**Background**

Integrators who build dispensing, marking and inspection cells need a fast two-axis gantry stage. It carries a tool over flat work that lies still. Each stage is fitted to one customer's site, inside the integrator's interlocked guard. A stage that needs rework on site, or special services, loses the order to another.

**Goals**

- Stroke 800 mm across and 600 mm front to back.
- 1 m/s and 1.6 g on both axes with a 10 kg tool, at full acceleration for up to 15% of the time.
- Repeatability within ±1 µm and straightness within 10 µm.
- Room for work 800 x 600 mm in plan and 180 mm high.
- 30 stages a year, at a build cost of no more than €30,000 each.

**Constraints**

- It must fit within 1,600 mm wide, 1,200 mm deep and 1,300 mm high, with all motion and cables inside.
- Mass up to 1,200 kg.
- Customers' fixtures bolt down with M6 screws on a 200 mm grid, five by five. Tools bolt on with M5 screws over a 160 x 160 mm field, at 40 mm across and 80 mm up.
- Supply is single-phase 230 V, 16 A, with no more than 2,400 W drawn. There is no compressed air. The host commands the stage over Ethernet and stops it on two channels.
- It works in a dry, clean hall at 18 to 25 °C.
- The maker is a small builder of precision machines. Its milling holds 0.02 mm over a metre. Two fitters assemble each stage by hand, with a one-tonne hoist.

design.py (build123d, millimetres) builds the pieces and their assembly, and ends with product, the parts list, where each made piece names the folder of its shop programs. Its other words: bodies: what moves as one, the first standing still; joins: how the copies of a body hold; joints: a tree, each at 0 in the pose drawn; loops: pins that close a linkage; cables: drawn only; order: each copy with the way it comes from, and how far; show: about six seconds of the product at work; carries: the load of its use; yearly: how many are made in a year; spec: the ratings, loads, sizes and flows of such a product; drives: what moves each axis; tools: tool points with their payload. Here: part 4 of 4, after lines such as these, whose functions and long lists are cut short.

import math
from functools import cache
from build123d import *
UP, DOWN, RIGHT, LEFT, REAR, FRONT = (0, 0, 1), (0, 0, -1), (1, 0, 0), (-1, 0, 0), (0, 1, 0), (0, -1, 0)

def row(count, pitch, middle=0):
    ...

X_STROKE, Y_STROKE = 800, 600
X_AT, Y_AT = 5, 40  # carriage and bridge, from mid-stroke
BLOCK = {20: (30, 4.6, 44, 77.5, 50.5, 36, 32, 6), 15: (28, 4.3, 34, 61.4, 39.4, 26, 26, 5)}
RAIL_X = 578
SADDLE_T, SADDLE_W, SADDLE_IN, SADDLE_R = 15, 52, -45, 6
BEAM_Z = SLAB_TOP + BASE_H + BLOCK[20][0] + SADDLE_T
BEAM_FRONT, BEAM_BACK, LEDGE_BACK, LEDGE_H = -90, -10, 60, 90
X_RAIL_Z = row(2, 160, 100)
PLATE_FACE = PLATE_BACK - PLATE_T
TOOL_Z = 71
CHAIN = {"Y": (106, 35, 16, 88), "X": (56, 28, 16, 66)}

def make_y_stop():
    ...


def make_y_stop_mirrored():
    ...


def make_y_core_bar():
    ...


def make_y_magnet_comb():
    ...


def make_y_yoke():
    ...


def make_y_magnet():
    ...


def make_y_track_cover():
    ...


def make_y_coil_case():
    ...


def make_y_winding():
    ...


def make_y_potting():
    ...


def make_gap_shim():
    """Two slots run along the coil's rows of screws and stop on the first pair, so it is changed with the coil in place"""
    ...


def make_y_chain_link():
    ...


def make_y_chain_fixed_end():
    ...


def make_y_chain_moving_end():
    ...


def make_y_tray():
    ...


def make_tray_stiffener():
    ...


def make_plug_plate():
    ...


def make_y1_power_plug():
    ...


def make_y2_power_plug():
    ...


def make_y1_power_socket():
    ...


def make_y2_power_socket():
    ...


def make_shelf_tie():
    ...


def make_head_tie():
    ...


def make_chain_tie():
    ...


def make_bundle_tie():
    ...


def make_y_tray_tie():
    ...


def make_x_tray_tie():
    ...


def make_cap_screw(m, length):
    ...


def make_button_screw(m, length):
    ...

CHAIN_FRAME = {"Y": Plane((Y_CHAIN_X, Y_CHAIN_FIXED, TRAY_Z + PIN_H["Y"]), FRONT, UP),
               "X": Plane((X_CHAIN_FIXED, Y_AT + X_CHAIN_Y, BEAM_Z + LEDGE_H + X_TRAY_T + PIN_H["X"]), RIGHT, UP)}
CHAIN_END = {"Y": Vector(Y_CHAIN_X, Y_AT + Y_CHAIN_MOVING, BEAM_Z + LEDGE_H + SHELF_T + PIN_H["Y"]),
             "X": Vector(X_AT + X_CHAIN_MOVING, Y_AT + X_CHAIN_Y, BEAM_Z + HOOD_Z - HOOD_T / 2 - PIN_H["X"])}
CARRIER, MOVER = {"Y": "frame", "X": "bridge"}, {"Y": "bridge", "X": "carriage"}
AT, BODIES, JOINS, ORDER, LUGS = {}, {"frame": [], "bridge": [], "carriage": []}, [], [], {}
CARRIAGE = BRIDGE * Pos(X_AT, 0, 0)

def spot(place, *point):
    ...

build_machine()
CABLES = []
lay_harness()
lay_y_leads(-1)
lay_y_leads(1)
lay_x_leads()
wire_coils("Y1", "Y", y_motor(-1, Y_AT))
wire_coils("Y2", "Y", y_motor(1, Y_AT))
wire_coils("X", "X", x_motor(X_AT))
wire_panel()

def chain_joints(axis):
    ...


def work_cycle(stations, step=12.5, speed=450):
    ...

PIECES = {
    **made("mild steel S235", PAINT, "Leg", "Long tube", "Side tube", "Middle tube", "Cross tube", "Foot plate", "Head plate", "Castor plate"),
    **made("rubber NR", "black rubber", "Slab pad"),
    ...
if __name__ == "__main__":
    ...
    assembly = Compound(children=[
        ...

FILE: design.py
        AT["Plug plate"][0] * make_plug_plate(),  # Plug plate-1
        AT["Y1 power plug"][0] * make_y1_power_plug(),  # Y1 power plug-1
        AT["Y1 power socket"][0] * make_y1_power_socket(),  # Y1 power socket-1
        AT["Y2 power plug"][0] * make_y2_power_plug(),  # Y2 power plug-1
        AT["Y2 power socket"][0] * make_y2_power_socket(),  # Y2 power socket-1
        AT["Shelf tie"][0] * make_shelf_tie(),  # Shelf tie-1
        *[at * piece for piece in [make_head_tie()] for at in AT["Head tie"]],  # Head tie
        *[at * piece for piece in [make_y_core_bar()] for at in AT["Y core bar"]],  # Y core bar
        *[at * piece for piece in [make_y_winding()] for at in AT["Y winding"]],  # Y winding
        *[at * piece for piece in [make_y_coil_case()] for at in AT["Y coil case"]],  # Y coil case
        *[at * piece for piece in [make_y_potting()] for at in AT["Y potting"]],  # Y potting
        AT["Gap shim"][0] * make_gap_shim(),  # Gap shim-1
        *[at * piece for piece in [make_y_yoke()] for at in AT["Y yoke"]],  # Y yoke
        *[at * piece for piece in [make_y_magnet_comb()] for at in AT["Y magnet comb"]],  # Y magnet comb
        *[at * piece for piece in [make_y_magnet()] for at in AT["Y magnet"]],  # Y magnet
        *[at * piece for piece in [make_y_track_cover()] for at in AT["Y track cover"]],  # Y track cover
        *[at * piece for piece in [make_y_stop_mirrored()] for at in AT["Y stop mirrored"]],  # Y stop mirrored
        *[at * piece for piece in [make_y_stop()] for at in AT["Y stop"]],  # Y stop
        AT["Y tray"][0] * make_y_tray(),  # Y tray-1
        *[at * piece for piece in [make_tray_stiffener()] for at in AT["Tray stiffener"]],  # Tray stiffener
        AT["Y chain fixed end"][0] * make_y_chain_fixed_end(),  # Y chain fixed end-1
        *[at * piece for piece in [make_y_chain_link()] for at in AT["Y chain link"]],  # Y chain link
        AT["Y chain moving end"][0] * make_y_chain_moving_end(),  # Y chain moving end-1
        *[at * piece for piece in [make_bundle_tie()] for at in AT["Bundle tie"]],  # Bundle tie
        *[at * piece for piece in [make_y_tray_tie()] for at in AT["Y tray tie"]],  # Y tray tie
        *[at * piece for piece in [make_x_tray_tie()] for at in AT["X tray tie"]],  # X tray tie
        *[at * piece for piece in [make_chain_tie()] for at in AT["Chain tie"]],  # Chain tie
        *[at * piece for piece in [make_button_screw(4, 5)] for at in AT["Button screw M4x5"]],  # Button screw M4x5
        *[at * piece for piece in [make_button_screw(4, 6)] for at in AT["Button screw M4x6"]],  # Button screw M4x6
        *[at * piece for piece in [make_button_screw(4, 8)] for at in AT["Button screw M4x8"]],  # Button screw M4x8
        *[at * piece for piece in [make_button_screw(4, 10)] for at in AT["Button screw M4x10"]],  # Button screw M4x10
        *[at * piece for piece in [make_button_screw(4, 16)] for at in AT["Button screw M4x16"]],  # Button screw M4x16
        *[at * piece for piece in [make_cap_screw(3, 6)] for at in AT["Cap screw M3x6"]],  # Cap screw M3x6
        *[at * piece for piece in [make_cap_screw(3, 10)] for at in AT["Cap screw M3x10"]],  # Cap screw M3x10
        *[at * piece for piece in [make_cap_screw(3, 20)] for at in AT["Cap screw M3x20"]],  # Cap screw M3x20
        *[at * piece for piece in [make_cap_screw(4, 8)] for at in AT["Cap screw M4x8"]],  # Cap screw M4x8
        *[at * piece for piece in [make_cap_screw(4, 10)] for at in AT["Cap screw M4x10"]],  # Cap screw M4x10
        *[at * piece for piece in [make_cap_screw(4, 12)] for at in AT["Cap screw M4x12"]],  # Cap screw M4x12
        *[at * piece for piece in [make_cap_screw(4, 16)] for at in AT["Cap screw M4x16"]],  # Cap screw M4x16
        *[at * piece for piece in [make_cap_screw(4, 20)] for at in AT["Cap screw M4x20"]],  # Cap screw M4x20
        *[at * piece for piece in [make_cap_screw(4, 40)] for at in AT["Cap screw M4x40"]],  # Cap screw M4x40
        *[at * piece for piece in [make_cap_screw(5, 12)] for at in AT["Cap screw M5x12"]],  # Cap screw M5x12
        *[at * piece for piece in [make_cap_screw(5, 20)] for at in AT["Cap screw M5x20"]],  # Cap screw M5x20
        *[at * piece for piece in [make_cap_screw(5, 25)] for at in AT["Cap screw M5x25"]],  # Cap screw M5x25
        *[at * piece for piece in [make_cap_screw(5, 40)] for at in AT["Cap screw M5x40"]],  # Cap screw M5x40
        *[at * piece for piece in [make_cap_screw(6, 12)] for at in AT["Cap screw M6x12"]],  # Cap screw M6x12
        *[at * piece for piece in [make_cap_screw(6, 25)] for at in AT["Cap screw M6x25"]],  # Cap screw M6x25
        *[at * piece for piece in [make_cap_screw(6, 35)] for at in AT["Cap screw M6x35"]],  # Cap screw M6x35
        *[at * piece for piece in [make_cap_screw(16, 60)] for at in AT["Cap screw M16x60"]],  # Cap screw M16x60
    ])

product = {
    "name": "H-type high-speed gantry stage",
    "yearly": 30,
    "pieces": PIECES,
    "bodies": BODIES,
    "joins": JOINS,
    # The ranges are the controller's; the limit switches lie TO_LIMIT and the pads TO_STOP beyond them.
    "joints": [
        {"name": "Y", "type": "slide", "on": "frame", "moves": "bridge", "at": [-RAIL_X, Y_AT, BEAM_Z - SADDLE_T], "axis": REAR, "range": row(2, Y_STROKE, -Y_AT)},
        {"name": "X", "type": "slide", "on": "bridge", "moves": "carriage", "at": [X_AT, Y_AT + BEAM_FRONT - BLOCK[15][0], BEAM_Z + X_RAIL_Z[1]], "axis": RIGHT, "range": row(2, X_STROKE, -X_AT)},
        *chain_joints("Y"), *chain_joints("X"),
    ],
    "loops": [{"between": [f"{axis} link {CHAIN[axis][2]}", MOVER[axis]], "at": list(CHAIN_END[axis]), "axis": list(CHAIN_FRAME[axis].y_dir)} for axis in "YX"],

    # Direct drives at 5 A rated and 15 A peak: 60 N/A or more on each Y motor, 35 N/A on X, a tenth less at peak as the teeth saturate.
    # With 10 kg on the plate, 1.6 g asks 325 N of X and, with the carriage at one end, 650 N of the nearer Y motor.
    # The controller caps the three drives' combined output at 2,000 W.
    "drives": [
        {"joint": "Y", "by": ["Y magnet-21", "Y winding-3"], "rated": 300, "peak": 830, "speed": 1000},
        {"joint": "Y", "by": ["Y magnet-68", "Y winding-9"], "rated": 300, "peak": 830, "speed": 1000},
        {"joint": "X", "by": ["X magnet-28", "X winding-3"], "rated": 175, "peak": 475, "speed": 1000},
    ],
    "tools": [{"on": "Tool plate-1", "at": list(spot(CARRIAGE, 0, PLATE_FACE, TOOL_Z)), "payload_kg": 10}],
    "carries": [{"on": ["Tool plate-1"], "newtons": 100}],
    # 230 V, 16 A, from the host's main switch: host connector > breaker > filter > contactor > supply plugs of drives Y1, Y2 and X (3 x 1.5 mm2 each).
    # The 24 V supply has its own filter and fuse, and branches off at the filter's input.
    # 24 V, 4 A: supply > controller (0.4 A) and safety relay (0.1 A), and on unswitched to each drive's logic (0.6 A); relay > contactor coil (0.2 A) and STO inputs.
    # 5 V, 0.4 A from each drive's feedback plug: read head (0.2 A), Hall board and limit switch (0.04 A).
    # Commands, position, ready and fault: host's Ethernet > host port > patch lead > controller > EtherCAT > the three drives.
    # Earth: host connector > panel > a wire each to stand, drives, Y tray and, through the Y chain, the beam; stand > each side base;
    # beam and X tray > X chain > tool plate; drive > fourth core of its motor cable > the plugs' leading contact > lug in the coil case.
    # The single cores at the panel's terminals and in the plugs are left out
    # Motors Y1, Y2, X: motor plug of drive 1, 2, 3 (325 V bus, 400 V when braking) > 8 mm cable (4 x 1 mm2 and a pair; 5 A, 15 A peak) > lower plug row > windings.
    # The pair leads the three thermistors to the drive's PTC input.
    # Read heads: feedback plug > 6 mm shielded encoder cable > upper plug row > head.
    # Hall boards and limit switches: feedback plug > 6 mm sensor cable > upper plug row > 4 mm and 3 mm leads. The X leads pass two more plugs on the carriage.
    # Stop: the host's button, on two channels through the host connector, drops the safety relay; all drives brake together, then STO and the contactor cut them.
    # Both axes are level and have no holding brake; no unit has a fan. The axes are open and can crush: they run only inside the host's interlocked guard.
    "cables": CABLES,
    "order": ORDER,
    "show": work_cycle([(-X_STROKE / 2, -Y_STROKE / 2), (X_STROKE / 2, -Y_STROKE / 2), (X_STROKE / 2, Y_STROKE / 2)]),
    "spec": {"grams": 1050000, "volts": 230, "watts": 2400},
}
